We build drives for packaging and handling machines, and our customers need a servo axis with no fan to clog. We want a servo motor with a holding brake and a multi-turn position encoder; the drive electronics are separate and already exist.

1. Volume is 3,000 a year. Factory cost should stay under 700 euros.
2. From a 680 V DC link it must give 33 Nm at standstill, 27.1 Nm at 1,500 rpm (4.26 kW) and 64 Nm peak.
3. It runs in 40 °C air without a fan, bolted to a steel machine frame.
4. With power off, the shaft must hold 33 Nm.
5. Position must be known after a power cut, over at least 3,000 turns.
6. It fits an IEC 60072 FF165 mounting: spigot 130 j6 x 3.5, and four M10 cap screws put in from behind on a 165 mm circle. The shaft end is 24 k6 x 50, plain, with an M8 centre thread and its shoulder level with the flange face.
7. The shaft takes 1,700 N radially at the middle of its end, and 350 N pushing toward the motor. Bearings should last 15,000 hours at 1,500 rpm.
8. Motors stand side by side at 170 mm pitch. Overall length, with the shaft, is 360 mm at most, height above the shaft axis 140 mm and mass 25 kg.
9. One cable carries everything and ends in an M23 x 1 hybrid plug. It must be able to leave toward the shaft end or to either side.
10. Protection is IP65, with gearbox oil at the shaft.
11. Fitters lift it with two M6 eye bolts.
12. The encoder must be exchangeable without disturbing the bearings.

We are an electrical machine builder with our own machining, grinding, winding, resin work, painting and test bays. Regular suppliers cover sheet metal, forging, all kinds of casting, plastics and rubber, extrusion, sintering, press work, circuit boards, plating and heat treatment.

**Design reasoning**

**Torque without a fan**

The four mounting screws fix the cross-section. They lie 82.5 mm from the axis and go in from behind, so the body needs a recess along each corner. That leaves room for a stator 140 mm outside, with an 86 mm bore and 110 mm long. At 33 Nm the shear in the air gap is 33 / (π/2 x 0.086² x 0.11) = 26 kPa, reasonable for a motor cooled only through its housing.

Heat decides the winding. I compare coils spanning three slots with a coil round each tooth. A 90 degree span at 54 mm radius puts about 85 mm of wire across each end, where a tooth coil needs about 30. A turn grows from about 293 to 402 mm, and the resistance by over a third. I choose twelve tooth coils and ten poles.

Each coil has 44 turns of 1.12 x 1.4 mm flat wire, four in series per phase, for an estimated 0.57 ohm cold. At 11.4 A and 45% more resistance when hot, the loss is 3 x 11.4² x 0.57 x 1.45 = 320 W. The sides, about 0.15 m², shed some 105 W at 10 W/m²K and a 70 K rise. In a row, two of the four face hot neighbours 20 mm away and shed less. The rest must leave through the flange, so the machine frame is part of the cooling. Epoxy potting carries heat from slots and coil ends to the housing.

**Winding through a narrow slot**

A 3.6 mm slot opening suits the magnetic circuit but not a winding needle. The stator sheets are therefore stamped as a chain of twelve segments on eleven thin hinges. Opened 15 degrees at each hinge, the gap grows to about 10 mm. After winding, the chain is closed and welded at the twelfth joint.

The cost aim selects 0.5 mm sheet: 220 sheets fill the stack, where 0.35 mm sheet would need 314. Iron loss is estimated at 70 W at rated speed. With 3 x 9.5² x 0.57 x 1.45 = 224 W in the copper, the total still stays below the 320 W at standstill.

Moulded glass-filled PPS caps insulate the tooth ends, and polyester laminate lines the slots. A heavy-copper ring board on the rear caps makes the series links and the star point, in place of hand-laid wires.

**Rotor**

Twenty bought NdFeB magnets sit in two rows on a stamped core. Twelve slots and ten poles cog every 6 degrees, so the rows are offset by 3. The poles lie 1.5 degrees beside the keyway, and turning the sheet over makes the second row from the same die. Glass tape holds the magnets and leaves 0.75 mm of air to the stator. The core is keyed and bonded to the shaft: 64 Nm at 20 mm radius is 3.2 kN, or 7 MPa on the shaft's keyway.

**A body with bolt recesses**

A one-piece body drawn from a die along its axis would need draft. At 1 degree over 187.5 mm that is 3.3 mm, more than the 2.9 mm of wall between recess and rear register. Milling from solid turns 11.4 kg of aluminium into a housing of about 2.2 kg, which the cost aim rules out. An extrusion has the recesses for nothing. It is sawn and bored, and closed by two gravity die-cast ends. The shallow encoder cover suits pressure die casting.

A 16 mm cap-screw head clears the recess walls by about 1 mm. The stator is shrunk in with 0.16 mm. Aluminium outgrows steel by 0.0016 mm/K on this diameter, so the fit holds to about 120 °C, and the potting bonds it as well.

**Shaft and bearings**

The bearing centres are 204 mm apart. With 1,700 N acting 48 mm ahead of the front one, that bearing carries 1,700 x 252 / 204 = 2,100 N. A 6206, rated near 20 kN, would last about 9,600 hours. A 6207, near 26.5 kN, gives (26.5 / 2.1)³ = 2,010 million turns, or 22,000 hours. The rear bearing carries 400 N, so a 6206 does there.

At 110 °C an aluminium seat would open 0.07 mm more than the front bearing's ring. A turned steel retainer keeps that fit and clamps the ring to the shield. The lightly loaded rear ring slides in aluminium, with an O-ring against creep and a wave spring giving 235 N of preload.

At the shaft-end shoulder the relief is 23.6 mm across. Bending of 42.5 Nm gives 33 MPa and 64 Nm of torque gives 25 MPa. Trebled for the notch, they combine to √(99² + 3 x 75²) = 163 MPa, under C45's fatigue strength of about 250 MPa.

**Brake inside, encoder outside**

The bought brake holds 45 Nm. Behind the rear bearing it would push the encoder at least 42 mm further out on an overhanging shaft. I put it between rotor and rear bearing. The encoder then sits just behind the bearing, under its own cover, and comes off by its centre screw and three flange screws. Brake dust stays in the motor, but the potting buries the winding, its terminals and the link board.

**One socket, no trapped leads**

A bought M23 angle socket swivels 155 degrees each way from the shaft direction. Its power contacts take 30 A and the phase plug inside the motor 25 A, against the 24 A peak. A milled adapter plate joins it to the rear housing.

Phase, brake and temperature-sensor leads end in headers on the back of the brake. The rear housing goes on with no lead joined to the stator; three plugs then go in through windows under the cover, and a fourth into the encoder. Slack lies round the encoder.

**Assembly**

1. Wind, close and weld the stator, shrink it into the heated housing and pot it.
2. Build and balance the rotor, then add front bearing, retainer, shield and seal.
3. Stand this drive end on its shaft and lower the housing over it.
4. Fit the brake and press on the rear bearing by its inner ring, so the press force runs down the shaft and not through the front bearing's balls.
5. Add the wired rear housing, brake screws, encoder, plugs and cover.

**Check against the brief**

- Cost: not costed; it must be, at 3,000 a year against 700 euros, before release. The extrusion, castings, 0.5 mm sheet, single rotor die and link board serve it.
- Torque: to be tested. Estimates with hot magnets are 33 Nm at standstill, 28 rated and 65 peak, so there is almost nothing in hand. If it falls short, the stack must grow; 37 mm of length is free, but the 25 kg limit allows only about 24 mm.
- Heat in 40 °C air: to be tested. The winding is estimated at 135 °C on a steel frame; neighbours at 170 mm pitch must still be reckoned in; a poorly conducting mount would need a lower rating.
- Holding: met by the brake's rating, 45 Nm against 33.
- Position: met, 4,096 turns against 3,000.
- Mounting and shaft end: met; the drawn 130.00 and 24.01 mm lie within j6 and k6, and lengths, thread and bolt circle match.
- Bearing life: fatigue life met by calculation, about 22,000 hours against 15,000; an axial load of a sixth of the radial one does not shorten it. Grease life at 100 to 115 °C is to be worked out with the maker and tested.
- Axial load: carried, but 350 N exceeds the preload, so the shaft shifts back by the bearing's play onto the retainer's lip. The lip takes 350 - 235 = 115 N; the encoder's maker must still confirm that its 0.8 mm gap allows the shift.
- Size: met, 323 mm long (limit 360), 150 wide (pitch 170) and 122 above the axis (limit 140).
- Mass: met, 22.2 kg of 25.
- Cable: met toward the shaft end. The socket also turns to both sides, but at 170 mm pitch only about 117 mm lies between its nose and the next motor's socket; whether plug and cable bend fit there is to be tested. It cannot point straight back.
- IP65: to be tested. The housing joints and the socket's seat have O-rings or gaskets, and the shaft a lip seal; the swivel and seams of the bought socket must be proved too.
- Lifting: not yet met. The wall allows threads only 12 mm deep, so eye shanks may be 11 mm at most. A common M6 eye bolt has 13 mm and would bottom before its collar seats, then could bend and drop the motor; before release, a 2 mm steel washer must be bonded to each seat, which leaves 13 - 2 = 11 mm. The model does not have these washers yet.
- Encoder exchange: met; its offset must be written again.

One more weak spot is the housing in the cold. At -20 °C the shrink stress in the recess roots is estimated at 185 MPa, above the 170 MPa minimum yield of the drawn 6063-T6. A stronger alloy, such as 6082-T6 with about 250 MPa, must replace it before release, and needs a cold test.

design.py (build123d, millimetres) builds the pieces and their assembly, and ends with product, the parts list, where each made piece names the folder of its shop programs. Its other words: bodies: what moves as one, the first standing still; joins: how the copies of a body hold; joints: a tree, each at 0 in the pose drawn; holds_by: the pair that keeps a setting, or hand, or load; cables: drawn only; order: each copy with the way it comes from, and how far; show: about six seconds of the product at work; stands: false if it is held, hung or bolted down; mounted: what a wall, door or bench holds; in_place: wound, tied or threaded where it sits; yearly: how many are made in a year; spec: the ratings, loads, sizes and flows of such a product; drives: what moves each axis; tools: tool points with their payload. Part 1 of 2:

FILE: design.py
"""Permanent-magnet servo motor, frame 150: 33 Nm, 4.26 kW, holding brake, multi-turn encoder, one hybrid socket.

Pieces on the motor's axis are built along their own +Z, which points to the rear; their +Y is up.
A station (..._at) is a distance behind the flange face.
"""
from functools import cache
from math import cos, radians, sin, sqrt, tan

from build123d import *


# Flange: IEC 60072 FF165
frame = 150
half = frame / 2
flange_t, flange_corner, flange_ease = 15.5, 10, 1
bolt_circle, bolt_hole = 165, 11
spigot_d, spigot_h = 130, 3.5
rim_d, hub_d, spoke_w, pocket_depth, pocket_corner = 117, 55, 13, 6, 4
screw_far, screw_near = 67.5, 40
notch_r, notch_depth, notch_flare = 7, 5.5, 10
wall_draft, core_draft = 1, 2.5
stock, cover_stock = 1.1, 0.6  # machining stock of the gravity and the pressure die castings
riser_floor = 3  # shuts the middle of a gravity casting under its riser, and is drilled out
web_t, rib_w, rib_top, rib_count, bay_corner = 5, 5, 18, 8, 3

# Stator housing
flat_w, flat_chamfer, recess_corner, recess_r = 90, 3, 50, 8
housing_l = 187.5
seam_at = flange_t + housing_l
lift_from_end, lift_spot_d, lift_spot_depth = 30, 22, 0.5  # for two eye bolts M6: 11 of shank at most, or DIN 580 on a 2 mm washer
extruded_bore, front_register, rear_register, register_l = 136.5, 138, 140.4, 8
register_play, register_wall = 0.08, 4
cord, groove_w, groove_depth, groove_from = 2, 2.7, 1.55, 2.5  # O-ring grooves
mouth_w, mouth_l = 0.8, 2.2  # 20 degree lead-ins for the O-rings
dowel_d, dowel_l, dowel_fit, dowel_hole, dowel_depth = 4, 12, 0.02, 4.1, 6.5
lead_in, relief_w, pilot_play = 0.5, 1.5, 0.1

# Rear housing and cover
rear_l, rear_crown, rear_slope_w, rear_draft, rear_notch_depth, rear_edge_r = 48.5, 3, 19, 0.7, 5, 2.5
rear_floor, cover_seat = 45, 49
pad_w, pad_h, pad_blend, socket_at = 39, 1.5, 0.6, 225.5
cover_d, cover_flange, cover_circle = 126, 4, 116
cover_step_d, cover_step_h, cover_cap_d, cover_h, cover_wall = 103, 14.5, 78, 21, 3
cover_groove_d = 101.5  # stretches its O-ring
window_w, window_r, window_arc, wall_hole = 10, 44, 44, 52
boss_d, boss_top, post_d, post_sink_d, post_sink = 10, 23, 16, 10, 7

# Shaft end: IEC 60072, 24 k6 x 50, centre hole DIN 332-D M8
shaft_d, shaft_l, collar_d, k6 = 24, 50, 30, 0.01
centre_cone, centre_mouth, centre_mouth_l = 12.2, 8.4, 6
seal_d, seal_w, seal_at, seal_lip_d = 42, 7, 3, 40.5

# Bearings
front_bore, front_od, front_w, front_at = 35, 72, 17, 14.5  # 6207
rear_bore, rear_od, rear_w, rear_at = 30, 62, 16, 219  # 6206
front_seat_d, rear_seat_d = front_od - 0.02, rear_od + 0.02  # M6 in the steel retainer, H6 in the rear housing
front_boss_d, rear_boss_d, rear_boss_start = 87, 73, 14
retainer_d, retainer_flange_d, retainer_circle, retainer_lip_d, retainer_lobe = 80, 106, 95, 64, 13
retainer_seat, retainer_flange_t, retainer_lip_t, retainer_nip = front_at + 2, 4, 3, 0.04
creep_groove_d, creep_ring_at = rear_od + 3.2, rear_at + rear_w / 2
front_clip_d, rear_clip_d, clip_t = 33, 28.6, 1.5  # DIN 471
wave_h, wave_t, wave_id, wave_od, wave_gap = 3, 0.6, 52.4, 61.4, 2

# Stator
teeth, stator_od, stator_bore, stack_l, stack_at = 12, 140, 86, 110, 43
stator_sheet = rotor_sheet = 0.5
stator_shrink = 0.16  # aluminium on steel: tight up to 120 C, and 185 MPa in the roots of the recesses at -20 C
tooth_w, slot_gap, slot_floor, shoe_root = 12.5, 3.6, 62.8, 45.4
peg_x, peg_pitch, peg_hole, first_tooth = 65.5, 6, 2.4, 255
hinge_w, hinge_hole, tongue_r, tongue_h, weld_groove, cut_w = 0.6, 1.2, 65.5, 1, 2, 0.02
liner_t, liner_proud, liner_r, resin_film = 0.25, 2.5, 0.4, 0.05
liner_l, wedge_w, wedge_t = stack_l + 2 * liner_proud, 9.6, 0.5
wire_w, wire_h, row_pitch, layer_pitch, first_row, first_layer = 1.12, 1.4, 1.25, 1.52, 46.7, 7.3  # flat enamelled wire
layers = [(11, 0), (1, 11), (10, 2), (3, 11), (10, 8)]  # first and last row of each layer: 44 turns
coil_proud = 3
cap_h, cap_wall, cap_outer, cap_w, cap_seat_w = 19, 1.5, 63.6, 22, 10
cap_crown = coil_proud + first_layer - wire_h / 2
terminal_x, terminal_y, terminal_d, terminal_l, terminal_depth, terminal_play, tower_d, tower_h = 65, 8.5, 1.5, 13, 5, 0.1, 4, 14
board_od, board_id, board_t, terminal_hole, phase_hole, phase_r = 136, 92, 2, 1.8, 1.9, 61
board_at = stack_at + stack_l + cap_h
potting_bore, potting_cover = 88, 3.5
sensor_size, sensor_tooth, sensor_row, sensor_hole, sensor_r = (2.4, 1.2, 12), 10, 54.7, 2.6, 64.5

# Rotor
poles, core_d, core_bore, row_offset = 10, 75.6, 40, 3
magnet_t, magnet_edge, magnet_arc, glue_line, band_t = 4, 1.5, 32, 0.05, 0.4
pip_w, pip_h, relief_d, relief_circle = 2, 0.8, 9, 58
ring_d, ring_t, shoulder_d = 75, 5, 46
key_w, key_h, key_depth, key_l = 12, 8, 5, 100  # DIN 6885
hub_bore, hub_square, hub_round, hub_l, hub_collar, hub_at = 36, 52, 62, 18, 6, 175
hub_key_w, hub_key_l, hub_lead_in = 10, 22, 1  # DIN 6885

# Brake and encoder
brake_d, brake_at, brake_circle, brake_body_l, armature_t, disc_t, brake_plate_t = 116, 221, 88, 25, 6, 6, 5
brake_angles, disc_d, brake_bore, brake_spring_circle, brake_spacer_circle = (30, 150, 270), 92, 64, 105.5, 102
encoder_d, encoder_flange_d, encoder_flange_t, encoder_circle, encoder_sunk, encoder_h = 58, 72, 2.5, 66, 10, 15
stub_d, stub_cone, stub_at, shaft_end_at = 12.7, 6.5, 240, 253

# Plugs on the back of the brake, each behind a window of the rear housing
header_r, header_t, header_h, header_wall, foot_l, foot_t, plug_depth, plug_h = 43.5, 7.5, 20, 1, 7, 2, 10, 12
power_window, signal_window, harness_window = 345, 195, 90
phase_header, brake_header, sensor_header = (21, power_window), (10, signal_window - 16), (7, signal_window + 16)  # width, angle
phase_pitch = 7

# Adapter plate and M23 socket
adapter_t, adapter_pitch, socket_w, socket_t, socket_pitch, socket_corner = 5, 30, 25.5, 4.5, 19.8, 3.5
adapter_spigot_d, adapter_spigot_h, lead_bore, gasket_t, gasket_squeeze = 34, 3, 17, 2, 0.45
adapter_seat, adapter_corner = adapter_spigot_h + gasket_t - gasket_squeeze, 0.6
gasket_od, gasket_id = 25, 17.5  # centred by the lead sleeve, inside the socket's screws
socket_pilot, sleeve_l, sleeve_t = 2, 11.5, 0.9
elbow_w, elbow_low, elbow_top, nose_h, nose_from, nose_to = 27, 10.3, 40.2, 25.5, 22.3, 39.7
neck_bore, insert_d, insert_from, insert_face, shroud_to = 15, 19, 17, 32, 44.5
hood_screws = [(10, 5), (-10, 5)]
power_contacts = [(6.7 * cos(radians(a)), 6.7 * sin(radians(a))) for a in (192, 245, 295, 348)]
signal_contacts = [(6.7, 3.4), (-6.7, 3.4), (4.6, 5.8), (-4.6, 5.8), (1.5, 6), (-1.5, 6), (0, 7.5), (0, 4.5)]


def polar(r, angle):
    return r * cos(radians(angle)), r * sin(radians(angle))


def turned(point, angle):
    """A point (x, y, ...) turned about the origin."""
    c, s = polar(1, angle)
    return (point[0] * c - point[1] * s, point[0] * s + point[1] * c, *point[2:])


def mirrored(points):
    """Half an outline, and its other half beyond x = 0."""
    return points + [(-p[0], *p[1:]) for p in points[::-1]]


def lean(depth, angle):
    return depth * tan(radians(angle))


front_screws = [turned((screw_near, screw_far), 90 * k) for k in range(4)]
rear_screws = [(x, y) for x in (screw_far, -screw_far) for y in (screw_near, -screw_near)]
front_dowel, rear_dowel = (-screw_near, screw_far), (screw_near, -screw_far)
mount_holes = [polar(bolt_circle / 2, 45 + 90 * k) for k in range(4)]
lift_holes = [(screw_near, lift_from_end), (-screw_near, housing_l - lift_from_end)]
cover_screws = [polar(cover_circle / 2, a) for a in (60, 120, 240, 300)]
earth_screw = cover_screws[1]
brake_screws = [polar(brake_circle / 2, a) for a in brake_angles]
encoder_screws = [polar(encoder_circle / 2, a) for a in brake_angles]
adapter_screws = [turned((adapter_pitch / 2, adapter_pitch / 2), 90 * k) for k in range(4)]
socket_screws = [turned((socket_pitch / 2, socket_pitch / 2), 90 * k) for k in range(4)]
tooth_angles = [first_tooth + 360 / teeth * k for k in range(teeth)]
retainer_screws = [polar(retainer_circle / 2, 45 + 90 * k) for k in range(4)]
header_screws = [turned((header_r, side * (width + foot_l) / 2), angle) for width, angle in (phase_header, brake_header, sensor_header) for side in (1, -1)]
windows = (power_window, signal_window, harness_window)

# Tapped holes: tap drill, drilled depth, depth of the thread
housing_tap, lift_tap, retainer_tap = (5, 24, 20), (5, 13.5, 12), (4.2, 15.5, 13.5)
brake_tap, header_tap = (4.2, 8.5, 7.5), (2.5, 5.7, 4.8)
cover_tap, earth_tap, pad_tap, encoder_tap = (3.3, 11, 9.3), (3.3, 10, 8.5), (3.3, 9.7, 8.2), (2.5, 8.5, 7)
centre_tap, stub_tap = (6.8, 25, 19), (4.2, 16, 12.5)


def outline(points, plane=Plane.XY):
    """A closed outline through (x, y) or (x, y, corner radius)."""
    with BuildSketch(plane) as sketch:
        with BuildLine():
            Polyline(*[p[:2] for p in points], close=True)
        make_face()
        for radius in sorted({p[2] for p in points if len(p) > 2}):
            corners = [Vector(p[:2]) for p in points if p[2:] == (radius,)]
            fillet([v for v in sketch.vertices() if any((Vector(v) - c).length < 1e-4 for c in corners)], radius)
    return sketch.sketch


def section(points):
    """A half section through (radius, z), to be revolved about Z."""
    return outline(points, Plane.XZ)


def band(inner_d, outer_d, z0, z1):
    return section([(inner_d / 2, z0), (outer_d / 2, z0), (outer_d / 2, z1), (inner_d / 2, z1)])


@cache
def drilled(d, depth, thread=0, thread_depth=0):
    """The room of a blind hole from z = 0 downward, with the drill's point and, if tapped, its thread."""
    mouth = [(thread / 2, 0), (thread / 2, -thread_depth), (d / 2, -thread_depth)] if thread else [(d / 2, 0)]
    with BuildPart() as hole:
        revolve(section([(0, 0), *mouth, (d / 2, -depth), (0, -depth - lean(d / 2, 20))]), Axis.Z)
    return hole.part


def tapped(thread, tap):
    return drilled(tap[0], tap[1], thread, tap[2])


def from_front(points, z):
    return [Pos(x, y, z) * Rot(180, 0, 0) for x, y in points]


def from_rear(points, z):
    return [Pos(x, y, z) for x, y in points]


def from_top(points, y):
    return [Pos(x, y, z) * Rot(-90, 0, 0) for x, z in points]


def flange_points():
    """The sides are flush with the housing's flats, and ease in from there toward the corners."""
    corner = [(half, flat_w / 2, 100), (half - flange_ease, half - flange_ease, flange_corner), (flat_w / 2, half, 100)]
    return [turned(p, 90 * k) for k in range(4) for p in corner]


def housing_points():
    """The outside of both housings: four flats, with a recess in each corner for the mounting bolts."""
    a, b = flat_w / 2, flat_w / 2 + flat_chamfer
    corner = [(half, a, 1), (half - flat_chamfer, b, 1), (recess_corner, recess_corner, recess_r), (b, half - flat_chamfer, 1), (a, half, 1)]
    return [turned(p, 90 * k) for k in range(4) for p in corner]


def notch(centre, angle, flare, z):
    """The seat of a screw head, open toward the side that angle points to."""
    with BuildSketch(Plane.XY.offset(z)) as seat:
        with BuildLine():
            side = polar(notch_r, 90 + flare)
            far = (20, side[1] + lean(20 - side[0], flare))
            ThreePointArc(side, (-notch_r, 0), (side[0], -side[1]))
            Polyline((side[0], -side[1]), (far[0], -far[1]), far, side)
        make_face()
    return Pos(*centre) * Rot(0, 0, angle) * seat.sketch


# ---------------------------------------------------------------- housings

@cache
def front_shield_casting():
    """As cast, with stock on all faces that fit. The die parts at the back of the plate."""
    front, back, floor = -spigot_h - stock, flange_t + stock, pocket_depth - spigot_h
    web, ring_end, seal_end = floor + web_t, flange_t + register_l + stock, seal_at + seal_w
    ring_in, recess_r = front_register / 2 - register_wall, retainer_d / 2 - stock
    with BuildPart() as shield:
        extrude(outline(flange_points(), Plane.XY.offset(back)), amount=-back - stock, taper=wall_draft)
        revolve(section([(0, front), (spigot_d / 2 + stock, front), (spigot_d / 2 + stock + 0.2, -stock), (0, -stock)]), Axis.Z)
        revolve(section([(0, back), (front_register / 2 + stock + 0.3, back), (front_register / 2 + stock, ring_end), (0, ring_end)]), Axis.Z)
        # Room for the coil ends, eight pockets between the ribs, and four bosses for the retainer's screws
        revolve(section([(0, rib_top), (ring_in - 0.3, rib_top, 1), (ring_in, ring_end), (0, ring_end)]), Axis.Z, mode=Mode.SUBTRACT)
        with BuildSketch(Plane.XY.offset(rib_top)) as bays:
            Circle(ring_in - 1.6)
            Circle(front_boss_d / 2, mode=Mode.SUBTRACT)
            with Locations(*retainer_screws):
                Circle(retainer_lobe / 2, mode=Mode.SUBTRACT)
            with PolarLocations(ring_in / 2, rib_count):
                Rectangle(ring_in, rib_w, mode=Mode.SUBTRACT)
            fillet(bays.vertices(), bay_corner)
        extrude(amount=web - rib_top, taper=core_draft, mode=Mode.SUBTRACT)
        fillet(shield.edges().filter_by_position(Axis.Z, web - 0.01, web + 0.01), 2)
        # Seats of the lip seal and the retainer, cored from the back
        revolve(section([(0, front + riser_floor), (seal_lip_d / 2 - stock - 0.6, front + riser_floor, 1.5),
                         (seal_lip_d / 2 - stock, seal_end + 1.5), (30.5, seal_end + 1.5, 1.5), (31, front_at + stock), (recess_r - 0.2, front_at + stock, 0.8),
                         (recess_r, rib_top), (0, rib_top)]), Axis.Z, mode=Mode.SUBTRACT)
        # Four pockets between hub, rim and spokes
        with BuildSketch(Plane.XY.offset(front)) as pockets:
            Circle(rim_d / 2)
            Circle(hub_d / 2, mode=Mode.SUBTRACT)
            for angle in (45, -45):
                Rectangle(frame, spoke_w, rotation=angle, mode=Mode.SUBTRACT)
            fillet(pockets.vertices(), pocket_corner)
        extrude(amount=floor - front, taper=4, mode=Mode.SUBTRACT)
        fillet(shield.edges().filter_by_position(Axis.Z, floor - 0.01, floor + 0.01).filter_by(lambda e: (e @ 0.5).length < rim_d / 2), 1.2)
        for k, centre in enumerate(front_screws):
            extrude(notch(centre, 90 + 90 * k, notch_flare, notch_depth), amount=notch_depth + stock, dir=(0, 0, -1), taper=-core_draft, mode=Mode.SUBTRACT)
        with Locations(*from_rear(mount_holes, -stock)):
            Cone(bolt_hole / 2 - stock, bolt_hole / 2 - stock - lean(back + stock, core_draft), back + stock, align=(Align.CENTER, Align.CENTER, Align.MIN), mode=Mode.SUBTRACT)
    return shield.part


def register_points(d, foot, way):
    """A register from its foot to its chamfered tip, as (radius, z); way is +1 or -1 along Z."""
    r = (d - register_play) / 2
    return [(r, foot), (r, foot + way * (register_l - 0.8)), (r - 0.5, foot + way * register_l)]


def retainer_recess():
    """From the ribs down to the bearing's shoulder, as (radius, z)."""
    rim, pilot = retainer_flange_d / 2 + 0.8, retainer_d / 2 + 0.01
    return [(rim, rib_top + 1), (rim, retainer_seat), (pilot + lead_in, retainer_seat), (pilot, retainer_seat - lead_in), (pilot, front_at)]


def make_front_shield():
    ring_end, seal_end = flange_t + register_l, seal_at + seal_w
    with BuildPart() as shield:
        add(front_shield_casting())
        # Flange face, spigot and seal seat
        revolve(section([(0, -8), (frame, -8), (frame, 0), (spigot_d / 2, 0), (spigot_d / 2, 0.6 - spigot_h), (spigot_d / 2 - 0.6, -spigot_h),
                         (seal_d / 2 + 0.4, -spigot_h), (seal_d / 2, 0.6 - spigot_h), (seal_d / 2, seal_end), (seal_lip_d / 2, seal_end),
                         (seal_lip_d / 2, seal_end + 2), (0, seal_end + 2)]), Axis.Z, mode=Mode.SUBTRACT)
        # Joint face, register and O-ring groove
        revolve(section([(frame, flange_t), *register_points(front_register, flange_t, 1), (60, ring_end),
                         (60, ring_end + 2), (frame, ring_end + 2)]), Axis.Z, mode=Mode.SUBTRACT)
        revolve(band(front_register - 2 * groove_depth, frame, flange_t + groove_from, flange_t + groove_from + groove_w), Axis.Z, mode=Mode.SUBTRACT)
        # Shoulder of the bearing; pilot 80 H7, seat and threads of its retainer
        revolve(section([(0, front_at), *retainer_recess()[::-1], (0, rib_top + 1)]), Axis.Z, mode=Mode.SUBTRACT)
        with Locations(*from_rear(retainer_screws, retainer_seat)):
            add(tapped(5, retainer_tap), mode=Mode.SUBTRACT)
        with Locations(*from_rear(mount_holes, flange_t)):
            Hole(bolt_hole / 2, flange_t + 1)
        with Locations(*from_rear(front_screws, flange_t)):
            Hole(3.3, flange_t)
        with Locations(*from_rear([front_dowel], flange_t)):
            add(drilled(dowel_hole, dowel_depth), mode=Mode.SUBTRACT)
    return shield.part


retainer_from, retainer_lip_at = front_at + 0.2, front_at + front_w - retainer_nip
retainer_back, retainer_end = retainer_seat + retainer_flange_t, front_at + front_w + retainer_lip_t


def make_bearing_retainer():
    """A steel cup, so that the bearing keeps its fit when hot. Its lip clamps the outer ring against the shield, and its screws lie outside the rotor."""
    r, flange, seat, lip = retainer_d / 2, retainer_flange_d / 2, front_seat_d / 2, retainer_lip_d / 2
    with BuildPart() as cup:
        revolve(section([(seat + lead_in, retainer_from), (r - 0.3, retainer_from), (r, retainer_from + 0.3), (r, retainer_seat), (flange, retainer_seat),
                         (flange, retainer_back), (r, retainer_back, 0.4), (r, retainer_end - lead_in), (r - lead_in, retainer_end), (lip, retainer_end),
                         (lip, retainer_lip_at), (seat, retainer_lip_at), (seat, retainer_from + 2 * lead_in)]), Axis.Z)
        with Locations(*from_rear(retainer_screws, retainer_back)):
            Hole(2.75)
    return cup.part


def housing_bore():
    """From the rear mouth to the front one, as (radius, z): register, shrink seat with its shoulder, register."""
    seat, shoulder = (stator_od - stator_shrink) / 2, stack_at - flange_t
    return [(rear_register / 2 + mouth_w, housing_l), (rear_register / 2, housing_l - mouth_l), (rear_register / 2, shoulder + stack_l + 3), (seat, shoulder + stack_l + 2),
            (seat, shoulder), (front_register / 2, shoulder), (front_register / 2, mouth_l), (front_register / 2 + mouth_w, 0)]


def make_stator_housing():
    with BuildPart() as housing:
        extrude(outline(housing_points()), amount=housing_l)
        revolve(section([(0, housing_l), *housing_bore(), (0, 0)]), Axis.Z, mode=Mode.SUBTRACT)
        revolve(band(0, stator_od + 0.5, stack_at - flange_t, stack_at - flange_t + relief_w), Axis.Z, mode=Mode.SUBTRACT)
        with Locations(*from_front(front_screws, 0), *from_rear(rear_screws, housing_l)):
            add(tapped(6, housing_tap), mode=Mode.SUBTRACT)
        with Locations(*from_front([front_dowel], 0), *from_rear([rear_dowel], housing_l)):
            add(drilled(dowel_d - dowel_fit, dowel_depth + 1), mode=Mode.SUBTRACT)
        with Locations(*from_top(lift_holes, half)):
            Cylinder(lift_spot_d / 2, 2 * lift_spot_depth, mode=Mode.SUBTRACT)
        with Locations(*from_top(lift_holes, half - lift_spot_depth)):
            add(tapped(6, lift_tap), mode=Mode.SUBTRACT)
    return housing.part


socket_z, pad_top = socket_at - seam_at, half + pad_h
post_top, wave_seat = brake_at - seam_at, rear_at + rear_w + wave_h - seam_at
well_floor, window_floor = cover_seat - encoder_sunk - 0.5, rear_floor - 2.5
creep_groove = creep_ring_at - seam_at - groove_w / 2, creep_ring_at - seam_at + groove_w / 2


@cache
def rear_housing_casting():
    """As cast, with stock on all faces that fit. The die parts at the joint face, and a slide forms the socket's pad."""
    end, ring_end, core_top = rear_l + rear_crown, -register_l - stock, cover_seat + stock - riser_floor
    ring_in, bearing_r, boss_r = rear_register / 2 - register_wall, rear_od / 2 - stock, rear_boss_d / 2 + stock
    with BuildPart() as housing:
        extrude(outline(housing_points(), Plane.XY.offset(-stock)), amount=end + stock, taper=rear_draft)  # draft
        # The end rises from the rounded edges of the four flats toward the cover
        slope = [(half + 1, -10), (half + 0.1 - lean(rear_l, rear_draft), rear_l, rear_edge_r), (half - rear_slope_w, end)]
        for plane in (Plane.XZ, Plane.YZ):
            extrude(outline(mirrored(slope), plane), amount=frame, both=True, mode=Mode.INTERSECT)
        revolve(band(0, cover_d - 2 * stock, cover_seat + stock, end + 1), Axis.Z, mode=Mode.SUBTRACT)
        revolve(section([(0, -stock), (rear_register / 2 + stock + 0.3, -stock), (rear_register / 2 + stock, ring_end), (0, ring_end)]), Axis.Z)
        with BuildSketch(Plane.ZX.offset(half - 2)):
            with Locations((socket_z, 0)):
                RectangleRounded(pad_w + 0.2, pad_w + 0.2, 0.8)
        extrude(amount=2 + pad_h + stock, taper=core_draft)
        fillet(housing.edges(Select.LAST).filter_by(lambda e: e.bounding_box().max.Y < half and abs(e.center().X) < pad_w / 2 + 1), pad_blend)
        for x, y in rear_screws:
            corner = (0 if x > 0 else 180) + (45 if x * y > 0 else -45)
            extrude(notch((x, y), corner, 0, rear_l - rear_notch_depth), amount=10, dir=(0, 0, 1), taper=-core_draft, mode=Mode.SUBTRACT)
        # Brake room, bearing boss, brake posts on their ribs, and bosses for the cover
        revolve(section([(0, ring_end), (ring_in, ring_end), (ring_in - 1.5, rear_floor, 2), (boss_r + 1, rear_floor, 1.5), (boss_r, rear_boss_start - stock),
                         (0, rear_boss_start - stock)]), Axis.Z, mode=Mode.SUBTRACT)
        for angle in brake_angles:
            with BuildSketch(Plane.XY.offset(post_top - stock)):
                with Locations(polar(brake_circle / 2, angle)):
                    Circle(post_d / 2)
            extrude(amount=rear_floor - post_top + stock + 1, taper=-wall_draft * 1.5)
            with BuildSketch(Plane.XY.offset(post_top + 2)):
                with Locations(polar(ring_in - 10, angle)):
                    Rectangle(22, rib_w, rotation=angle)
            extrude(amount=rear_floor - post_top - 1, taper=-wall_draft * 1.5)
        for angle in (60, 120, 240, 300):
            with BuildSketch(Plane.XY.offset(boss_top - stock)):
                with Locations(polar(cover_circle / 2 + 4.5, angle)):
                    SlotOverall(boss_d + 9, boss_d, rotation=angle)
            extrude(amount=rear_floor - boss_top + stock + 1, taper=-wall_draft * 1.5)
        revolve(section([(0, 0), (bearing_r, 0), (bearing_r, rear_boss_start - stock), (bearing_r - 0.9, wave_seat - stock, 0.8),
                         (wall_hole / 2 - stock, wave_seat - stock), (wall_hole / 2 - stock - 0.6, core_top, 1.5), (0, core_top)]), Axis.Z, mode=Mode.SUBTRACT)
    return housing.part


def make_rear_housing():
    end = rear_l + rear_crown
    with BuildPart() as housing:
        add(rear_housing_casting())
        # Joint face, register and O-ring groove
        revolve(section([(frame, 0), *register_points(rear_register, 0, -1), (60, -register_l), (60, -12), (frame, -12)]), Axis.Z, mode=Mode.SUBTRACT)
        revolve(band(rear_register - 2 * groove_depth, frame, -groove_from - groove_w, -groove_from), Axis.Z, mode=Mode.SUBTRACT)
        # Sliding seat of the bearing with the groove of the O-ring that keeps it from creeping, and the brake's pilot and seat
        revolve(section([(0, 10), (58.5, 10), (58.5, post_top), (rear_boss_d / 2, post_top), (rear_boss_d / 2, rear_boss_start + 0.5),
                         (rear_boss_d / 2 - 0.5, rear_boss_start), (rear_od / 2 + 0.5, rear_boss_start), (rear_seat_d / 2, rear_boss_start + 0.8),
                         (rear_seat_d / 2, wave_seat), (wall_hole / 2, wave_seat), (wall_hole / 2, end), (0, end)]), Axis.Z, mode=Mode.SUBTRACT)
        revolve(band(0, creep_groove_d, *creep_groove), Axis.Z, mode=Mode.SUBTRACT)
        # Registers of encoder and cover
        revolve(section([(0, well_floor), (encoder_d / 2, well_floor), (encoder_d / 2, cover_seat - 0.5), (encoder_d / 2 + 0.5, cover_seat),
                         (cover_d / 2, cover_seat), (cover_d / 2, end + 1), (0, end + 1)]), Axis.Z, mode=Mode.SUBTRACT)
        with Locations(*from_rear(rear_screws, rear_l)):
            Hole(3.3, rear_l + 1)
        with Locations(*from_front([rear_dowel], 0)):
            add(drilled(dowel_hole, dowel_depth), mode=Mode.SUBTRACT)
        # Under the cover: the brake's screws, and three windows for the plugs and their leads
        with Locations(*from_rear(brake_screws, cover_seat)):
            CounterBoreHole(2.75, post_sink_d / 2, post_sink, cover_seat - post_top)
        with BuildSketch(Plane.XY.offset(window_floor)):
            for angle in windows:
                with BuildLine(mode=Mode.PRIVATE):
                    middle = CenterArc((0, 0), window_r, angle - window_arc / 2, window_arc)
                SlotArc(middle, window_w)
        extrude(amount=cover_seat - window_floor, mode=Mode.SUBTRACT)
        with Locations(*from_front([earth_screw], boss_top)):
            Cylinder(boss_d / 2, 4, align=(Align.CENTER, Align.CENTER, Align.MIN), mode=Mode.SUBTRACT)
            add(tapped(4, earth_tap), mode=Mode.SUBTRACT)
        with Locations(*from_rear(cover_screws, cover_seat)):
            add(tapped(4, cover_tap), mode=Mode.SUBTRACT)
        with Locations(*from_rear(encoder_screws, cover_seat)):
            add(tapped(3, encoder_tap), mode=Mode.SUBTRACT)
        # Seat of the adapter plate and the way for the leads
        with Locations(*from_top([(0, socket_z)], pad_top)):
            Box(pad_w + 4, pad_w + 4, 4, align=(Align.CENTER, Align.CENTER, Align.MIN), mode=Mode.SUBTRACT)
            CounterBoreHole(lead_bore / 2, adapter_spigot_d / 2, adapter_seat, 14)
        with Locations(*from_top([(x, socket_z + z) for x, z in adapter_screws], pad_top)):
            add(tapped(4, pad_tap), mode=Mode.SUBTRACT)
    return housing.part


@cache
def cover_casting():
    """A stepped cap."""
    step, cap, w = cover_step_d / 2, cover_cap_d / 2, cover_wall
    with BuildPart() as cover:
        revolve(section([(step - w, -cover_stock), (cover_d / 2 + cover_stock, -cover_stock), (cover_d / 2 + cover_stock - 0.2, cover_flange),
                         (step + 0.3, cover_flange, 1), (step, cover_step_h, 4), (cap + 0.3, cover_step_h, 1.5), (cap, cover_h, 4), (0, cover_h),
                         (0, cover_h - w), (cap - w, cover_h - w, 1.5), (cap - w + 0.4, cover_step_h - w, 3), (step - w - 0.6, cover_step_h - w, 1.5)]), Axis.Z)
    return cover.part


def make_encoder_cover():
    r = (cover_d - pilot_play) / 2
    with BuildPart() as cover:
        add(cover_casting())
        revolve(section([(0, -1), (frame, -1), (frame, 6), (r, 6), (r, 0.4), (r - 0.4, 0), (0, 0)]), Axis.Z, mode=Mode.SUBTRACT)
        revolve(band(cover_groove_d, cover_groove_d + 2 * groove_w, 0, groove_depth), Axis.Z, mode=Mode.SUBTRACT)
        with Locations(*from_rear(cover_screws, cover_flange)):
            Hole(2.25, cover_flange + 1)
    return cover.part


def make_adapter_plate():
    with BuildPart() as plate:
        with BuildSketch():
            RectangleRounded(pad_w, pad_w, adapter_corner)
        extrude(amount=adapter_t)
        chamfer(plate.edges().group_by(Axis.Z)[-1], 0.3)
        with BuildSketch():
            Circle((adapter_spigot_d - pilot_play) / 2)
        extrude(amount=-adapter_spigot_h)
        chamfer(plate.edges().group_by(Axis.Z)[0], 0.3)
        with Locations((0, 0, adapter_t)):
            CounterSinkHole(lead_bore / 2, lead_bore / 2 + 0.3, counter_sink_angle=90)
        with Locations(*from_rear(adapter_screws, adapter_t)):
            Hole(2.25)
        with Locations(*from_rear(socket_screws, adapter_t)):
            Hole(1.5)  # M3
    return plate.part


def make_adapter_gasket():
    with BuildPart() as gasket:
        with BuildSketch():
            Circle(gasket_od / 2)
            Circle(gasket_id / 2, mode=Mode.SUBTRACT)
        extrude(amount=gasket_t)
    return gasket.part


def make_lead_sleeve():
    """Keeps the leads off the metal where they twist with the socket."""
    with BuildPart() as sleeve:
        revolve(band(lead_bore - pilot_play - 2 * sleeve_t, lead_bore - pilot_play, 0, sleeve_l), Axis.Z)
    return sleeve.part


# ---------------------------------------------------------------- stator

half_slot = 180 / teeth


def slot_side(inset=0):
    """The tooth's side in the slot that lies on +X, from the shoe to the floor."""
    x, y = turned((shoe_root, -tooth_w / 2), half_slot)
    return [(u, y + lean(u - x, half_slot) - inset / cos(radians(half_slot))) for u in (x + inset, slot_floor - inset)]


shoe_back = slot_side()[0][0]


def slot_points():
    side = [(stator_bore / 2 - 2, slot_gap / 2), (shoe_back, slot_gap / 2), *[(*p, 0.5) for p in slot_side()]]
    return [(p[0], -p[1], *p[2:]) for p in side] + side[::-1]


slot_angles = [half_slot * (2 * k + 1) for k in range(teeth)]
pegs = [(peg_x, side * peg_pitch / 2) for side in (1, -1)]
peg_places = [turned(p, a - half_slot) for a in slot_angles for p in pegs]
# Each cut through the yoke ends in a hole, as (radius of its centre, size): the first in the open groove of the weld, the others just short of the rim
cut_ends = [(stator_od / 2 - weld_groove / 4, weld_groove)] + [(stator_od / 2 - hinge_w - hinge_hole / 2, hinge_hole)] * (teeth - 1)


def yoke_cut(r, d):
    """The sheared line between two segments, with its tongue, from the slot on +X into the hole at r."""
    return [(slot_floor - 0.1, 0), (tongue_r - tongue_h, 0), (tongue_r, tongue_h), (tongue_r + tongue_h, 0), (r - d / 2 + 0.1, 0)]


def make_stator_lamination():
    """A chain of twelve segments, teeth on +X and every 30 degrees, that hang together by eleven thin hinges at the rim.

    The bonded stack is opened 15 degrees at each hinge, which widens the slot gaps to 10 and the lanes between the coils to 5 for the winding needle.
    Each tooth is wound by itself; then the chain is closed on a mandrel and laser-welded in the groove of the twelfth joint.
    """
    with BuildPart() as sheet:
        with BuildSketch():
            Circle(stator_od / 2)
            Circle(stator_bore / 2, mode=Mode.SUBTRACT)
            with PolarLocations(0, teeth, half_slot):
                add(outline(slot_points()), mode=Mode.SUBTRACT)
            with Locations(*peg_places):
                Circle(peg_hole / 2, mode=Mode.SUBTRACT)
            for angle, (r, d) in zip(slot_angles, cut_ends):
                with Locations(polar(r, angle)):
                    Circle(d / 2, mode=Mode.SUBTRACT)
                cut = yoke_cut(r, d)
                add(outline([turned(p, angle) for p in cut + [(x, y - cut_w) for x, y in cut[::-1]]]), mode=Mode.SUBTRACT)
        extrude(amount=stator_sheet)
    return sheet.part


wedge_x = shoe_back + 2 * resin_film + liner_t


def liner_path():
    """The outside of the liner: flap, floor, tooth side, and the lip under the shoe."""
    root, corner = slot_side(resin_film)
    return [(wedge_x + wedge_t + 0.1, resin_film), (corner[0], resin_film), corner, root, (root[0], slot_gap / 2)]


def make_slot_liner():
    """Wraps one side of a coil. The flap stands open while the tooth is wound; folded down, it parts the coil from its neighbour and from the joint in the yoke."""
    with BuildPart() as liner:
        with BuildSketch():
            with BuildLine():
                FilletPolyline(*liner_path(), radius=liner_r + liner_t)
                offset(amount=liner_t, side=Side.RIGHT)
            make_face()
        extrude(amount=liner_l)
    return liner.part


def make_slot_wedge():
    """Shuts the slot: it laps the lips of both liners by 3."""
    with BuildPart() as wedge:
        with BuildSketch():
            Rectangle(wedge_w, liner_l)
        extrude(amount=wedge_t)
    return wedge.part


def coil_turns():
    """Each turn in the order of winding: x of its row, and its layer's distance from the middle of the tooth."""
    return [(first_row + row * row_pitch, first_layer + layer * layer_pitch) for layer, (a, b) in enumerate(layers)
            for row in (range(a, b + 1) if b > a else range(a, b - 1, -1))]


lead_in_x, tail_z = first_row + (layers[0][0] + 1) * row_pitch, tower_h + 0.2
lead_top = stack_l + tail_z + wire_h
wire_ends = [(lead_in_x, first_layer), (coil_turns()[-1][0], -coil_turns()[-1][1])]
terminals = [(terminal_x, terminal_y), (terminal_x, -terminal_y)]


def coil_turn(y, next_y):
    """One turn, seen along the tooth: over the front end, back through the slot, and over the rear end or up to its tail."""
    front, rear = -coil_proud, stack_l + coil_proud
    with BuildSketch(Plane.YZ) as turn:
        with BuildLine():
            for side in (-wire_h / 2, wire_h / 2):
                r = y + side
                ThreePointArc((r, front), (0, front - r), (-r, front))
                Line((-r, front), (-r, rear if next_y else lead_top))
                if next_y:
                    TangentArc((-r, rear), (next_y + side, rear), tangent=(0, 1))
            last_y, last_z = (next_y, rear) if next_y else (-y, lead_top)
            for middle, z in ((y, front), (last_y, last_z)):
                Line((middle - wire_h / 2, z), (middle + wire_h / 2, z))
        make_face()
    return turn.sketch


def coil_tails():
    """Both ends of the wire lie over to their terminals, and once round them."""
    with BuildSketch() as tails:
        for end, terminal in zip(wire_ends, terminals):
            SlotCenterPoint((Vector(end) + Vector(terminal)) / 2, terminal, wire_w - 0.1)
        with Locations(*terminals):
            Circle(terminal_d / 2 + wire_w)
            Circle(terminal_d / 2 + 0.02, mode=Mode.SUBTRACT)
    return tails.sketch


def make_coil():
    """44 turns in five layers round the tooth on +X, where the stack lies from z = 0 to stack_l. Each turn steps one row on its way through the slot on +Y."""
    turns, rear = coil_turns(), stack_l + coil_proud
    from_rows, next_layers = [lead_in_x, *[x for x, _ in turns]], [*[y for _, y in turns[1:]], None]
    with BuildPart() as coil:
        with BuildSketch(Plane.XY.offset(rear)) as wire:
            Rectangle(wire_w, wire_h)
        runs = [extrude(Pos(lead_in_x, first_layer) * wire.sketch, amount=lead_top - rear, mode=Mode.PRIVATE)]
        for (x, y), from_x, next_y in zip(turns, from_rows, next_layers):
            slant = Vector(x - from_x, 0, -stack_l - 2 * coil_proud)
            runs.append(extrude(Pos(from_x, y) * wire.sketch, amount=slant.length, dir=slant.normalized(), mode=Mode.PRIVATE))
            runs.append(extrude(Pos(x - wire_w / 2) * coil_turn(y, next_y), amount=wire_w, dir=(1, 0, 0), mode=Mode.PRIVATE))
        add(runs)
        extrude(Pos(0, 0, stack_l + tail_z) * coil_tails(), amount=wire_h, dir=(0, 0, 1))
    return coil.part


cap_foot, foot_end = peg_pitch / 2 + 2.2, peg_x + 2


def cap_hollow():
    """The cored underside of the saddle."""
    w, top = tooth_w / 2 - cap_wall, cap_crown - cap_wall
    with BuildPart() as hollow:
        extrude(outline([(-w, 0), (w, 0), (w - 0.2, top, 4.4), (0.2 - w, top, 4.4)], Plane.YZ.offset(shoe_root)), amount=cap_outer - shoe_root)
        with BuildSketch():
            with Locations(((shoe_root + cap_outer) / 2, 0)):
                Rectangle(cap_outer - shoe_root, tooth_w)
        extrude(amount=cap_crown, taper=1, mode=Mode.INTERSECT)
    return hollow.part


@cache
def make_tooth_cap():
    """Insulates one end of a tooth: a saddle for the wire between two flanges, a foot with two pegs in the yoke, two towers for the terminals and a seat for the link board."""
    w, bore_r = tooth_w / 2, stator_bore / 2 + 0.1
    shoe = [*[turned((x, slot_gap / 2 + 0.1), -half_slot) for x in (bore_r - 2, shoe_back)], (shoe_root, -w)]
    with BuildPart() as cap:
        with BuildSketch():
            add(outline(shoe + [(x, -y) for x, y in shoe[::-1]]))
            Circle(bore_r, mode=Mode.SUBTRACT)
        extrude(amount=cap_h - 3, taper=0.6)
        extrude(outline([(-w, 0), (w, 0), (w - 0.1, cap_crown, 6), (0.1 - w, cap_crown, 6)], Plane.YZ.offset(shoe_root - 1)), amount=cap_outer - shoe_root + 2)
        for width, height in ((cap_w, tower_h - 1), (cap_seat_w, cap_h)):
            extrude(outline([(cap_outer, -width / 2), (cap_outer + cap_wall + 0.3, -width / 2), (cap_outer + cap_wall + 0.3, width / 2), (cap_outer, width / 2)]), amount=height, taper=0.6)
        extrude(outline([(cap_outer + 1, -cap_foot), (foot_end, -cap_foot, 1), (foot_end, cap_foot, 1), (cap_outer + 1, cap_foot)]), amount=cap_wall, taper=1)
        with BuildSketch():
            with Locations(*terminals):
                Circle(tower_d / 2)
        extrude(amount=tower_h, taper=0.6)
        with Locations(*from_rear(terminals, tower_h)):
            Hole((terminal_d + terminal_play) / 2, terminal_depth)
        add(cap_hollow(), mode=Mode.SUBTRACT)
        with BuildSketch():
            with Locations(*pegs):
                Circle(peg_hole / 2 - 0.05)
        extrude(amount=-3, taper=1)
    return cap.part


terminal_places = [turned(p, a) for a in tooth_angles for p in terminals]
terminal_z = tower_h - terminal_depth
phase_angles = tooth_angles[2:5]
phase_pads = [polar(phase_r, a) for a in phase_angles]
sensor_angle = tooth_angles[sensor_tooth] + half_slot
sensor_place = polar(sensor_r, sensor_angle)
sensor_seat = turned((sensor_row, first_layer + 3 * layer_pitch + (wire_h + sensor_size[1]) / 2), tooth_angles[sensor_tooth])
sensor_at = stack_at + stack_l - 7


def make_link_board():
    with BuildPart() as board:
        with BuildSketch():
            Circle(board_od / 2)
            Circle(board_id / 2, mode=Mode.SUBTRACT)
            for places, d in ((terminal_places, terminal_hole), (phase_pads, phase_hole), ([sensor_place], sensor_hole)):
                with Locations(*places):
                    Circle(d / 2, mode=Mode.SUBTRACT)
        extrude(amount=board_t)
    return board.part


def make_temperature_sensor():
    with BuildPart() as sensor:
        with BuildSketch():
            RectangleRounded(*sensor_size[:2], 0.3)
        extrude(amount=sensor_size[2])
    return sensor.part


@cache
def coil_end_room():
    """What the cap, the coil and the liners of the tooth on +X take up beyond the end of the stack."""
    with BuildPart() as room:
        with BuildSketch(Plane.XY.offset(coil_proud)):
            add(outline([(shoe_root - 0.5, 0), (cap_outer + 0.5, 0), (cap_outer + 0.5, first_layer - 0.6), (shoe_root - 0.5, first_layer - 0.6)]))
            for layer, rows in enumerate(layers):
                rows = (*rows, layers[max(layer - 1, 0)][1])
                x0, x1, y = first_row + (min(rows) - 0.5) * row_pitch, first_row + (max(rows) + 0.5) * row_pitch, first_layer + (layer + 0.5) * layer_pitch
                add(outline([(x0, 0), (x1, 0), (x1, y), (x0, y)]))
        revolve(axis=Axis((0, 0, coil_proud), (1, 0, 0)), revolution_arc=180)
        extrude(outline([(shoe_root - 0.5, 0.6 - first_layer), (cap_outer + 0.5, 0.6 - first_layer), (cap_outer + 0.5, first_layer - 0.6), (shoe_root - 0.5, first_layer - 0.6)]), amount=coil_proud)
        extrude(Rot(0, 0, half_slot) * outline(slot_points()), amount=coil_proud, dir=(0, 0, 1))
    return room.part


def potting(rim):
    """Resin round the twelve coil ends; z = 0 is the end of the stack. What fills the slots and lies between the turns isn't drawn"""
    with BuildPart() as resin:
        revolve(section([(potting_bore / 2, 0), *rim, (potting_bore / 2, rim[-1][1])]), Axis.Z)
        for shape in (coil_end_room(), make_tooth_cap()):
            with PolarLocations(0, teeth, first_tooth):
                add(shape, mode=Mode.SUBTRACT)
    return resin.part


def make_front_potting():
    return potting([(front_register / 2, 0), (front_register / 2, cap_h)])


def make_rear_potting():
    """It also buries the terminals and the link board, out of reach of the brake's dust, and grips the leads."""
    top, seat = cap_h + board_t + potting_cover, (stator_od - stator_shrink) / 2
    with BuildPart() as resin:
        add(potting([(seat, 0), (seat, 2), (rear_register / 2, 3), (rear_register / 2, top)]))
        revolve(band(board_id, board_od, cap_h, cap_h + board_t), Axis.Z, mode=Mode.SUBTRACT)
        with BuildSketch():
            with PolarLocations(0, teeth, first_tooth), Locations(*wire_ends):
                Rectangle(wire_w + 0.2, wire_h + 0.2)
        extrude(amount=tail_z + wire_h, mode=Mode.SUBTRACT)
        with BuildSketch(Plane.XY.offset(tail_z)):
            with PolarLocations(0, teeth, first_tooth):
                add(coil_tails())
        extrude(amount=wire_h, mode=Mode.SUBTRACT)
        with Locations(*from_rear(terminal_places, terminal_z + terminal_l)):
            Cylinder(terminal_d / 2 + terminal_play, terminal_l, align=(Align.CENTER, Align.CENTER, Align.MAX), mode=Mode.SUBTRACT)
        with Locations(*from_rear([*phase_pads, sensor_place], top)):
            Hole(1.25, potting_cover)
        with BuildSketch():
            SlotCenterPoint((Vector(sensor_seat) + Vector(sensor_place)) / 2, sensor_place, 2.8)
        extrude(amount=cap_h, mode=Mode.SUBTRACT)
    return resin.part


# ---------------------------------------------------------------- rotor

seat_at, core_at = seal_at + seal_w + 0.5, stack_at - ring_t


def shaft_points():
    """The outside from the drive end to the encoder end, as (radius, station). Behind the collar."""
    steps = [(shaft_d + k6, -shaft_l, 0, 0.6), (collar_d, 0, seat_at, 0.4),
             (front_bore + k6, seat_at, front_at + front_w, 0.5), (shoulder_d, front_at + front_w, core_at, 0.5)]
    rising = [p for d, a, b, c in steps for p in ((d / 2 - c, a), (d / 2, a + c), (d / 2, b))][:-1]
    steps = [(shoulder_d, core_at, core_at, 0.3), (core_bore, core_at, hub_at, 0.5), (hub_bore, hub_at, rear_at, 0.5),
             (rear_bore + k6, rear_at, stub_at, 0.5), (stub_d - 0.02, stub_at, shaft_end_at, 0.5)]
    falling = [p for d, a, b, c in steps for p in ((d / 2, a), (d / 2, b - c), (d / 2 - c, b))][1:]
    return rising + falling


shaft_grooves = [(front_clip_d, front_at - clip_t - 0.1, front_at), (rear_clip_d, rear_at + rear_w, rear_at + rear_w + clip_t + 0.1)]
# Grinding reliefs, 0.2 deep, at the shoulders that face the drive end and at those that face the rear
shaft_grooves += [(d - 0.4, z - relief_w, z) for d, z in ((shaft_d, 0), (collar_d, seat_at), (front_bore, front_at + front_w))]
shaft_grooves += [(d - 0.4, z, z + relief_w) for d, z in ((core_bore, core_at), (hub_bore, hub_at), (rear_bore, rear_at), (stub_d, stub_at))]
keyways = [(core_bore, stack_at + stack_l / 2, key_l, key_w), (hub_bore, hub_at + hub_key_l / 2 + 0.5, hub_key_l, hub_key_w)]


def make_shaft():
    with BuildPart() as shaft:
        revolve(section([(0, -shaft_l), *shaft_points(), (0, shaft_end_at)]), Axis.Z)
        revolve(section([(0, -shaft_l), (centre_cone / 2, -shaft_l), (0, centre_cone / 2 / tan(radians(30)) - shaft_l)]), Axis.Z, mode=Mode.SUBTRACT)
        with Locations(*from_front([(0, 0)], -shaft_l)):
            add(drilled(centre_mouth, centre_mouth_l), mode=Mode.SUBTRACT)
            add(tapped(8, centre_tap), mode=Mode.SUBTRACT)
        with Locations((0, 0, shaft_end_at)):
            add(tapped(5, stub_tap), mode=Mode.SUBTRACT)
        revolve(section([(0, shaft_end_at), (stub_cone / 2, shaft_end_at), (0, shaft_end_at - stub_cone / 2 / tan(radians(30)))]), Axis.Z, mode=Mode.SUBTRACT)
        for d, start, end in shaft_grooves:
            revolve(band(d, shoulder_d, start, end), Axis.Z, mode=Mode.SUBTRACT)
        for d, middle, length, width in keyways:
            with BuildSketch(Plane.ZX.offset(d / 2 - key_depth)):
                with Locations((middle, 0)):
                    SlotOverall(length, width)
            extrude(amount=key_h, mode=Mode.SUBTRACT)
    return shaft.part


def make_key(length, width):
    with BuildPart() as key:
        with BuildSketch(Plane.ZX):
            SlotOverall(length, width)
        extrude(amount=key_h)
    return key.part


pole_angles = [90 + row_offset / 2 + 360 / poles * k for k in range(poles)]
keyway_top = key_h - key_depth + 0.3


def make_rotor_lamination():
    """The poles lie half the row offset beside the keyway: turned over, the same sheet gives the second row."""
    with BuildPart() as sheet:
        with BuildSketch():
            Circle(core_d / 2)
            with PolarLocations(core_d / 2, poles, pole_angles[0] + 180 / poles):
                Rectangle(2 * pip_h, pip_w)
            with PolarLocations(relief_circle / 2, poles, pole_angles[0]):
                Circle(relief_d / 2, mode=Mode.SUBTRACT)
            Circle(core_bore / 2 + 0.02, mode=Mode.SUBTRACT)
            Rectangle(key_w + 0.04, core_bore / 2 + keyway_top, align=(Align.CENTER, Align.MIN), mode=Mode.SUBTRACT)
        extrude(amount=rotor_sheet)
    return sheet.part


def magnet_section():
    r = core_d / 2 + glue_line
    with BuildSketch() as magnet:
        with BuildLine():
            seat = ThreePointArc(polar(r, -magnet_arc / 2), (r, 0), polar(r, magnet_arc / 2))
            crown = ThreePointArc(polar(r + magnet_edge, -magnet_arc / 2), (r + magnet_t, 0), polar(r + magnet_edge, magnet_arc / 2))
            Line(seat @ 0, crown @ 0)
            Line(seat @ 1, crown @ 1)
        make_face()
    return magnet.sketch


def make_magnet():
    with BuildPart() as magnet:
        extrude(magnet_section(), amount=stack_l / 2, dir=(0, 0, 1))
    return magnet.part


def make_magnet_band():
    """Glass tape wound wet over one row; its resin fills the valleys between the crowns."""
    with BuildPart() as tape:
        with BuildSketch():
            Circle(core_d / 2 + glue_line + magnet_t + band_t)
            Circle(core_d / 2 + magnet_edge - 0.2, mode=Mode.SUBTRACT)
            with PolarLocations(0, poles):
                add(magnet_section(), mode=Mode.SUBTRACT)
        extrude(amount=stack_l / 2)
    return tape.part


def ring_points(bore, outside, length, edge=lead_in):
    a, b = bore / 2, outside / 2
    return [(a + edge, 0), (b - edge, 0), (b, edge), (b, length - edge), (b - edge, length), (a + edge, length), (a, length - edge), (a, edge)]


ring_bore, hub_fit = core_bore - 0.09, hub_bore - 0.05


def make_balance_ring():
    with BuildPart() as ring:
        revolve(section(ring_points(ring_bore, ring_d, ring_t)), Axis.Z)
    return ring.part


def make_brake_hub():
    with BuildPart() as hub:
        revolve(section(ring_points(hub_fit, hub_round, hub_l)), Axis.Z)
        # The square that drives the disc, with a lead-in on each flat
        flat = [(hub_round, 0), (hub_round, hub_collar), (hub_square / 2, hub_collar), (hub_square / 2, hub_l - hub_lead_in), (hub_square / 2 - hub_lead_in, hub_l)]
        for angle in (45, -45):
            extrude(outline(mirrored(flat), Plane.XZ.rotated((0, 0, angle))), amount=hub_round, both=True, mode=Mode.INTERSECT)
        with BuildSketch():
            Rectangle(hub_bore / 2 + keyway_top, hub_key_w, align=(Align.MIN, Align.CENTER))
        extrude(amount=hub_l, mode=Mode.SUBTRACT)
    return hub.part


# ---------------------------------------------------------------- bought parts inside

def make_bearing_inner(bore, outside, width):
    depth = (outside - bore) / 2
    with BuildPart() as ring:
        revolve(section(ring_points(bore, bore + 0.6 * depth, width, 0.8)), Axis.Z)
        with Locations((0, 0, width / 2)):
            Torus((bore + outside) / 4, 0.3 * depth + 0.03, mode=Mode.SUBTRACT)
    return ring.part


def make_bearing_outer(bore, outside, width):
    """The outer ring with both seals, and its balls as one ring."""
    depth = (outside - bore) / 2
    with BuildPart() as ring:
        revolve(section(ring_points(outside - 0.5 * depth, outside, width, 0.8)), Axis.Z)
        for z in (0.9, width - 1.9):
            revolve(band(bore + 0.6 * depth + 0.1, outside - 0.4 * depth, z, z + 1), Axis.Z)
        with Locations((0, 0, width / 2)):
            Torus((bore + outside) / 4, 0.3 * depth)
    return ring.part


def make_retaining_ring(groove_d, outer_d):
    """DIN 471 as fitted: open at the top, with an eye at each end."""
    eye_r = groove_d / 2 + 3.4
    with BuildPart() as ring:
        with BuildSketch():
            Circle(outer_d / 2)
            Circle(groove_d / 2, mode=Mode.SUBTRACT)
            eyes = [(x, sqrt(eye_r ** 2 - x ** 2)) for x in (-4, 4)]
            with Locations(*eyes):
                Circle(2.3)
                Circle(1.1, mode=Mode.SUBTRACT)
            Rectangle(4, frame, align=(Align.CENTER, Align.MIN), mode=Mode.SUBTRACT)
        extrude(amount=clip_t)
    return ring.part

def make_wave_spring():
    """One turn of flat wire, open at the top."""
    mean, swing = rear_od / 2 - 2, (wave_h + 0.4 - wave_t) / 2
    crest = [(mean * k / 8, swing - 0.2 + swing * cos(radians(45 * k))) for k in range(-10, 11)]
    with BuildPart() as spring:
        with BuildSketch(Plane.XZ):
            with BuildLine():
                low, high = Spline(*crest), Spline(*[(x, z + wave_t) for x, z in crest])
                Line(low @ 0, high @ 0)
                Line(low @ 1, high @ 1)
            make_face()
        extrude(amount=rear_od, both=True)
        revolve(band(wave_id, wave_od, -1, wave_h + 1), Axis.Z, mode=Mode.INTERSECT)
        with BuildSketch():
            Rectangle(wave_gap, rear_od, align=(Align.CENTER, Align.MIN))
        extrude(amount=wave_h + 1, both=True, mode=Mode.SUBTRACT)
    return spring.part


def make_lip_seal():
    r, lip = seal_d / 2, collar_d / 2
    with BuildPart() as seal:
        revolve(section([(lip + 0.4, 0), (r - 0.4, 0), (r, 0.4), (r, seal_w - 0.6), (r - 0.4, seal_w), (r - 1.6, seal_w), (r - 1.6, 1.6),
                         (lip + 1.8, 1.6), (lip + 1.8, 6), (lip + 0.6, 6), (lip - 0.1, 4.8), (lip + 0.6, 2.5)]), Axis.Z)
    return seal.part


def make_o_ring(bore, thickness):
    with BuildPart() as ring:
        Torus((bore + thickness) / 2, thickness / 2)
    return ring.part


brake_springs = [polar(brake_spring_circle / 2, a + turn) for a in brake_angles for turn in (30, 90)]
brake_spacers = [polar(brake_spacer_circle / 2, a + 60) for a in brake_angles]
brake_leads, brake_coil_end = [turned((42, y), brake_header[1]) for y in (2.5, -2.5)], 15
bobbin_id, bobbin_od, bobbin_wall = 76, 95, 1
spring_d, spring_l, brake_gap = 8, 18, 0.1
brake_threads = [(brake_screws, 5, brake_tap), (header_screws, 3, header_tap)]


def make_brake_body():
    """The magnet body; z = 0 is its pole face. The brake is drawn released."""
    pilot, floor = (rear_boss_d + 0.05) / 2, rear_boss_start - post_top + brake_body_l - 0.5
    with BuildPart() as body:
        revolve(section(ring_points(hub_bore + 8, brake_d, brake_body_l)), Axis.Z)
        revolve(band(0, brake_bore, 0, 2), Axis.Z, mode=Mode.SUBTRACT)
        revolve(band(bobbin_id, bobbin_od, 0, brake_coil_end), Axis.Z, mode=Mode.SUBTRACT)
        revolve(section([(0, floor), (pilot, floor), (pilot, brake_body_l - 1), (pilot + 1, brake_body_l), (0, brake_body_l)]), Axis.Z, mode=Mode.SUBTRACT)
        for places, thread, tap in brake_threads:
            with Locations(*from_rear(places, brake_body_l)):
                add(tapped(thread, tap), mode=Mode.SUBTRACT)
        with Locations(*from_front(brake_leads, 0)):
            Hole(1.1, brake_body_l)
        with Locations(*from_front(brake_springs, 0)):
            Hole(spring_d / 2 + 0.25, spring_l)
    return body.part


def make_brake_coil():
    with BuildPart() as coil:
        revolve(band(bobbin_id + 2 * bobbin_wall, bobbin_od - bobbin_wall, 1 + bobbin_wall, brake_coil_end - bobbin_wall), Axis.Z)
    return coil.part


def make_brake_bobbin():
    with BuildPart() as bobbin:
        revolve(band(bobbin_id, bobbin_od, 1, brake_coil_end), Axis.Z)
        revolve(band(bobbin_id + 2 * bobbin_wall, brake_d, 1 + bobbin_wall, brake_coil_end - bobbin_wall), Axis.Z, mode=Mode.SUBTRACT)
        with Locations(*from_rear(brake_leads, brake_coil_end)):
            Hole(1.1, 2 * bobbin_wall)
    return bobbin.part


def make_brake_spring():
    with BuildPart() as spring:
        revolve(band(spring_d - 3.2, spring_d, 0, spring_l), Axis.Z)
    return spring.part


def brake_face():
    with BuildSketch() as face:
        Circle(brake_d / 2)
        Circle(brake_bore / 2, mode=Mode.SUBTRACT)
    return face.sketch


def make_brake_armature():
    with BuildPart() as armature:
        extrude(brake_face(), amount=armature_t)
        with Locations(*from_rear(brake_spacers, armature_t)):
            Hole(4.6)
    return armature.part


def make_brake_plate():
    """The end plate with its three spacers, which guide the armature, take its torque and keep the disc within 0.5 of the middle."""
    with BuildPart() as plate:
        extrude(brake_face(), amount=brake_plate_t)
        with BuildSketch():
            with Locations(*brake_spacers):
                Circle(4.5)
        extrude(amount=brake_plate_t + disc_t + armature_t + 2 * brake_gap)
    return plate.part


def make_brake_disc():
    with BuildPart() as disc:
        with BuildSketch():
            Circle(disc_d / 2)
            with BuildSketch(mode=Mode.SUBTRACT):
                Circle(hub_round / 2 + 0.3)
                Rectangle(hub_square + 0.08, hub_square + 0.08, rotation=45, mode=Mode.INTERSECT)
        extrude(amount=disc_t)
    return disc.part


def plug_tongue(width, depth):
    """The mating section of a plug, with one corner cut off as its key."""
    x, y = depth / 2 - header_wall, width / 2 - header_wall
    return outline([(-x, -y), (x, -y), (x, y - 1.5), (x - 1.5, y), (-x, y)])


def make_header(width):
    """The fixed half of a plug pair, with two feet; its leads enter from +X or from below. Contacts and latch aren't drawn"""
    with BuildPart() as header:
        with BuildSketch():
            RectangleRounded(header_t, width + 2 * foot_l, 2)
            with GridLocations(0, width + foot_l, 1, 2):
                Circle(1.7, mode=Mode.SUBTRACT)
        extrude(amount=foot_t)
        with BuildSketch():
            RectangleRounded(header_t, width, 0.8)
        extrude(amount=header_h)
        extrude(Pos(0, 0, header_h) * plug_tongue(width, header_t), amount=plug_depth, dir=(0, 0, -1), mode=Mode.SUBTRACT)
    return header.part


def make_plug(width, depth=header_t, height=plug_h, tongue=plug_depth):
    """The free half; z = 0 lies on the header's mouth."""
    with BuildPart() as plug:
        with BuildSketch():
            RectangleRounded(depth, width, 0.8)
        extrude(amount=height)
        extrude(plug_tongue(width, depth), amount=tongue, dir=(0, 0, -1))
        chamfer(plug.edges().group_by(Axis.Z)[0], 0.4)
    return plug.part


encoder_board_z, encoder_plug_z, plug_r = -4.5, 7.5, encoder_d / 2 + 1.5
encoder_plug_w, encoder_plug_t, encoder_plug_h, encoder_tongue = 14, 6, 4, 5


def encoder_socket(z):
    """The mouth of the encoder's socket, which looks up."""
    return Plane((0, plug_r, z), x_dir=(0, 0, 1), z_dir=(0, 1, 0))


def make_encoder_case():
    """z = 0 is the seat of its flange; the window for the board's socket is on top."""
    r = encoder_d / 2 - 0.02
    with BuildPart() as case:
        revolve(section([(r - 2, -encoder_sunk), (r - 0.5, -encoder_sunk), (r, 0.5 - encoder_sunk), (r, 0),
                         (encoder_flange_d / 2, 0), (encoder_flange_d / 2, encoder_flange_t), (r, encoder_flange_t),
                         (r, encoder_h, 1), (10, encoder_h), (10, encoder_h - 1.2), (r - 2, encoder_h - 1.2)]), Axis.Z)
        with Locations((0, r, encoder_plug_z)):
            Box(encoder_plug_w + 0.4, 8, encoder_plug_t + 0.4, mode=Mode.SUBTRACT)
        with Locations(*from_rear(encoder_screws, encoder_flange_t)):
            Hole(1.7, encoder_flange_t)
    return case.part


def make_encoder_board():
    """Scanning board with its signal chip, controller, turn counter and angled socket."""
    with BuildPart() as board:
        revolve(band(20, encoder_d - 4.04, 0, 1.6), Axis.Z)
        for (x, y), size in (((-17, 0), (9, 9, 1.2)), ((17, 0), (7, 10, 1.5)), ((0, -17.5), (16, 11, 9)), ((0, 21), (14, 5, 13))):
            with Locations((x, y, 1.6)):
                Box(*size, align=(Align.CENTER, Align.CENTER, Align.MIN))
        with Locations((0, plug_r, encoder_plug_z - encoder_board_z)):
            Box(encoder_plug_w, 12, encoder_plug_t, align=(Align.CENTER, Align.MAX, Align.CENTER))
        extrude(encoder_socket(encoder_plug_z - encoder_board_z) * plug_tongue(encoder_plug_w, encoder_plug_t), amount=encoder_tongue, dir=(0, -1, 0), mode=Mode.SUBTRACT)
    return board.part


encoder_hub_t = 5


def make_encoder_rotor():
    """Blind hollow hub with the graduated disc; z = 0 lies on the shaft's end."""
    disc = seam_at + cover_seat + encoder_board_z - shaft_end_at - 0.8
    with BuildPart() as rotor:
        revolve(section([(stub_d / 2 + 0.4, -11), (9, -11), (9, disc - 1.5), (25, disc - 1.5), (25, disc), (9, disc),
                         (9, encoder_hub_t), (2.75, encoder_hub_t), (2.75, 0), (stub_d / 2, 0), (stub_d / 2, -10.6)]), Axis.Z)
    return rotor.part


lug_t, lug_l, washer_t = 0.8, 14, 0.5


def make_earth_lug():
    with BuildPart() as lug:
        with BuildSketch():
            Circle(4)
            Rectangle(lug_l - 5, 3.4, align=(Align.MIN, Align.CENTER))
            Circle(2.15, mode=Mode.SUBTRACT)
        extrude(amount=lug_t)
        with BuildSketch(Plane.YZ.offset(lug_l - 6)):
            with Locations((0, 2)):
                Circle(1.9)
                Circle(1.25, mode=Mode.SUBTRACT)
        extrude(amount=6)
    return lug.part


def make_lock_washer():
    """DIN 6798 A 4.3, pressed flat."""
    with BuildPart() as washer:
        with BuildSketch():
            Circle(4)
            Circle(2.15, mode=Mode.SUBTRACT)
            with PolarLocations(4, 11):
                Rectangle(2, 0.3, mode=Mode.SUBTRACT)
        extrude(amount=washer_t)
    return washer.part


def make_dowel(d, length, edge=0.4):
    with BuildPart() as pin:
        with BuildSketch():
            Circle(d / 2)
        extrude(amount=length)
        chamfer(pin.edges().filter_by(GeomType.CIRCLE), edge)
    return pin.part


# ---------------------------------------------------------------- screws

def star(size, z):
    """A hexalobular recess, size across its lobes."""
    with BuildSketch(Plane.XY.offset(z)) as recess:
        with BuildLine():
            for a in range(0, 360, 60):
                ThreePointArc(polar(0.44 * size, a - 13), polar(0.5 * size, a), polar(0.44 * size, a + 13))
                ThreePointArc(polar(0.44 * size, a + 13), polar(0.36 * size, a + 30), polar(0.44 * size, a + 47))
        make_face()
    return recess.sketch
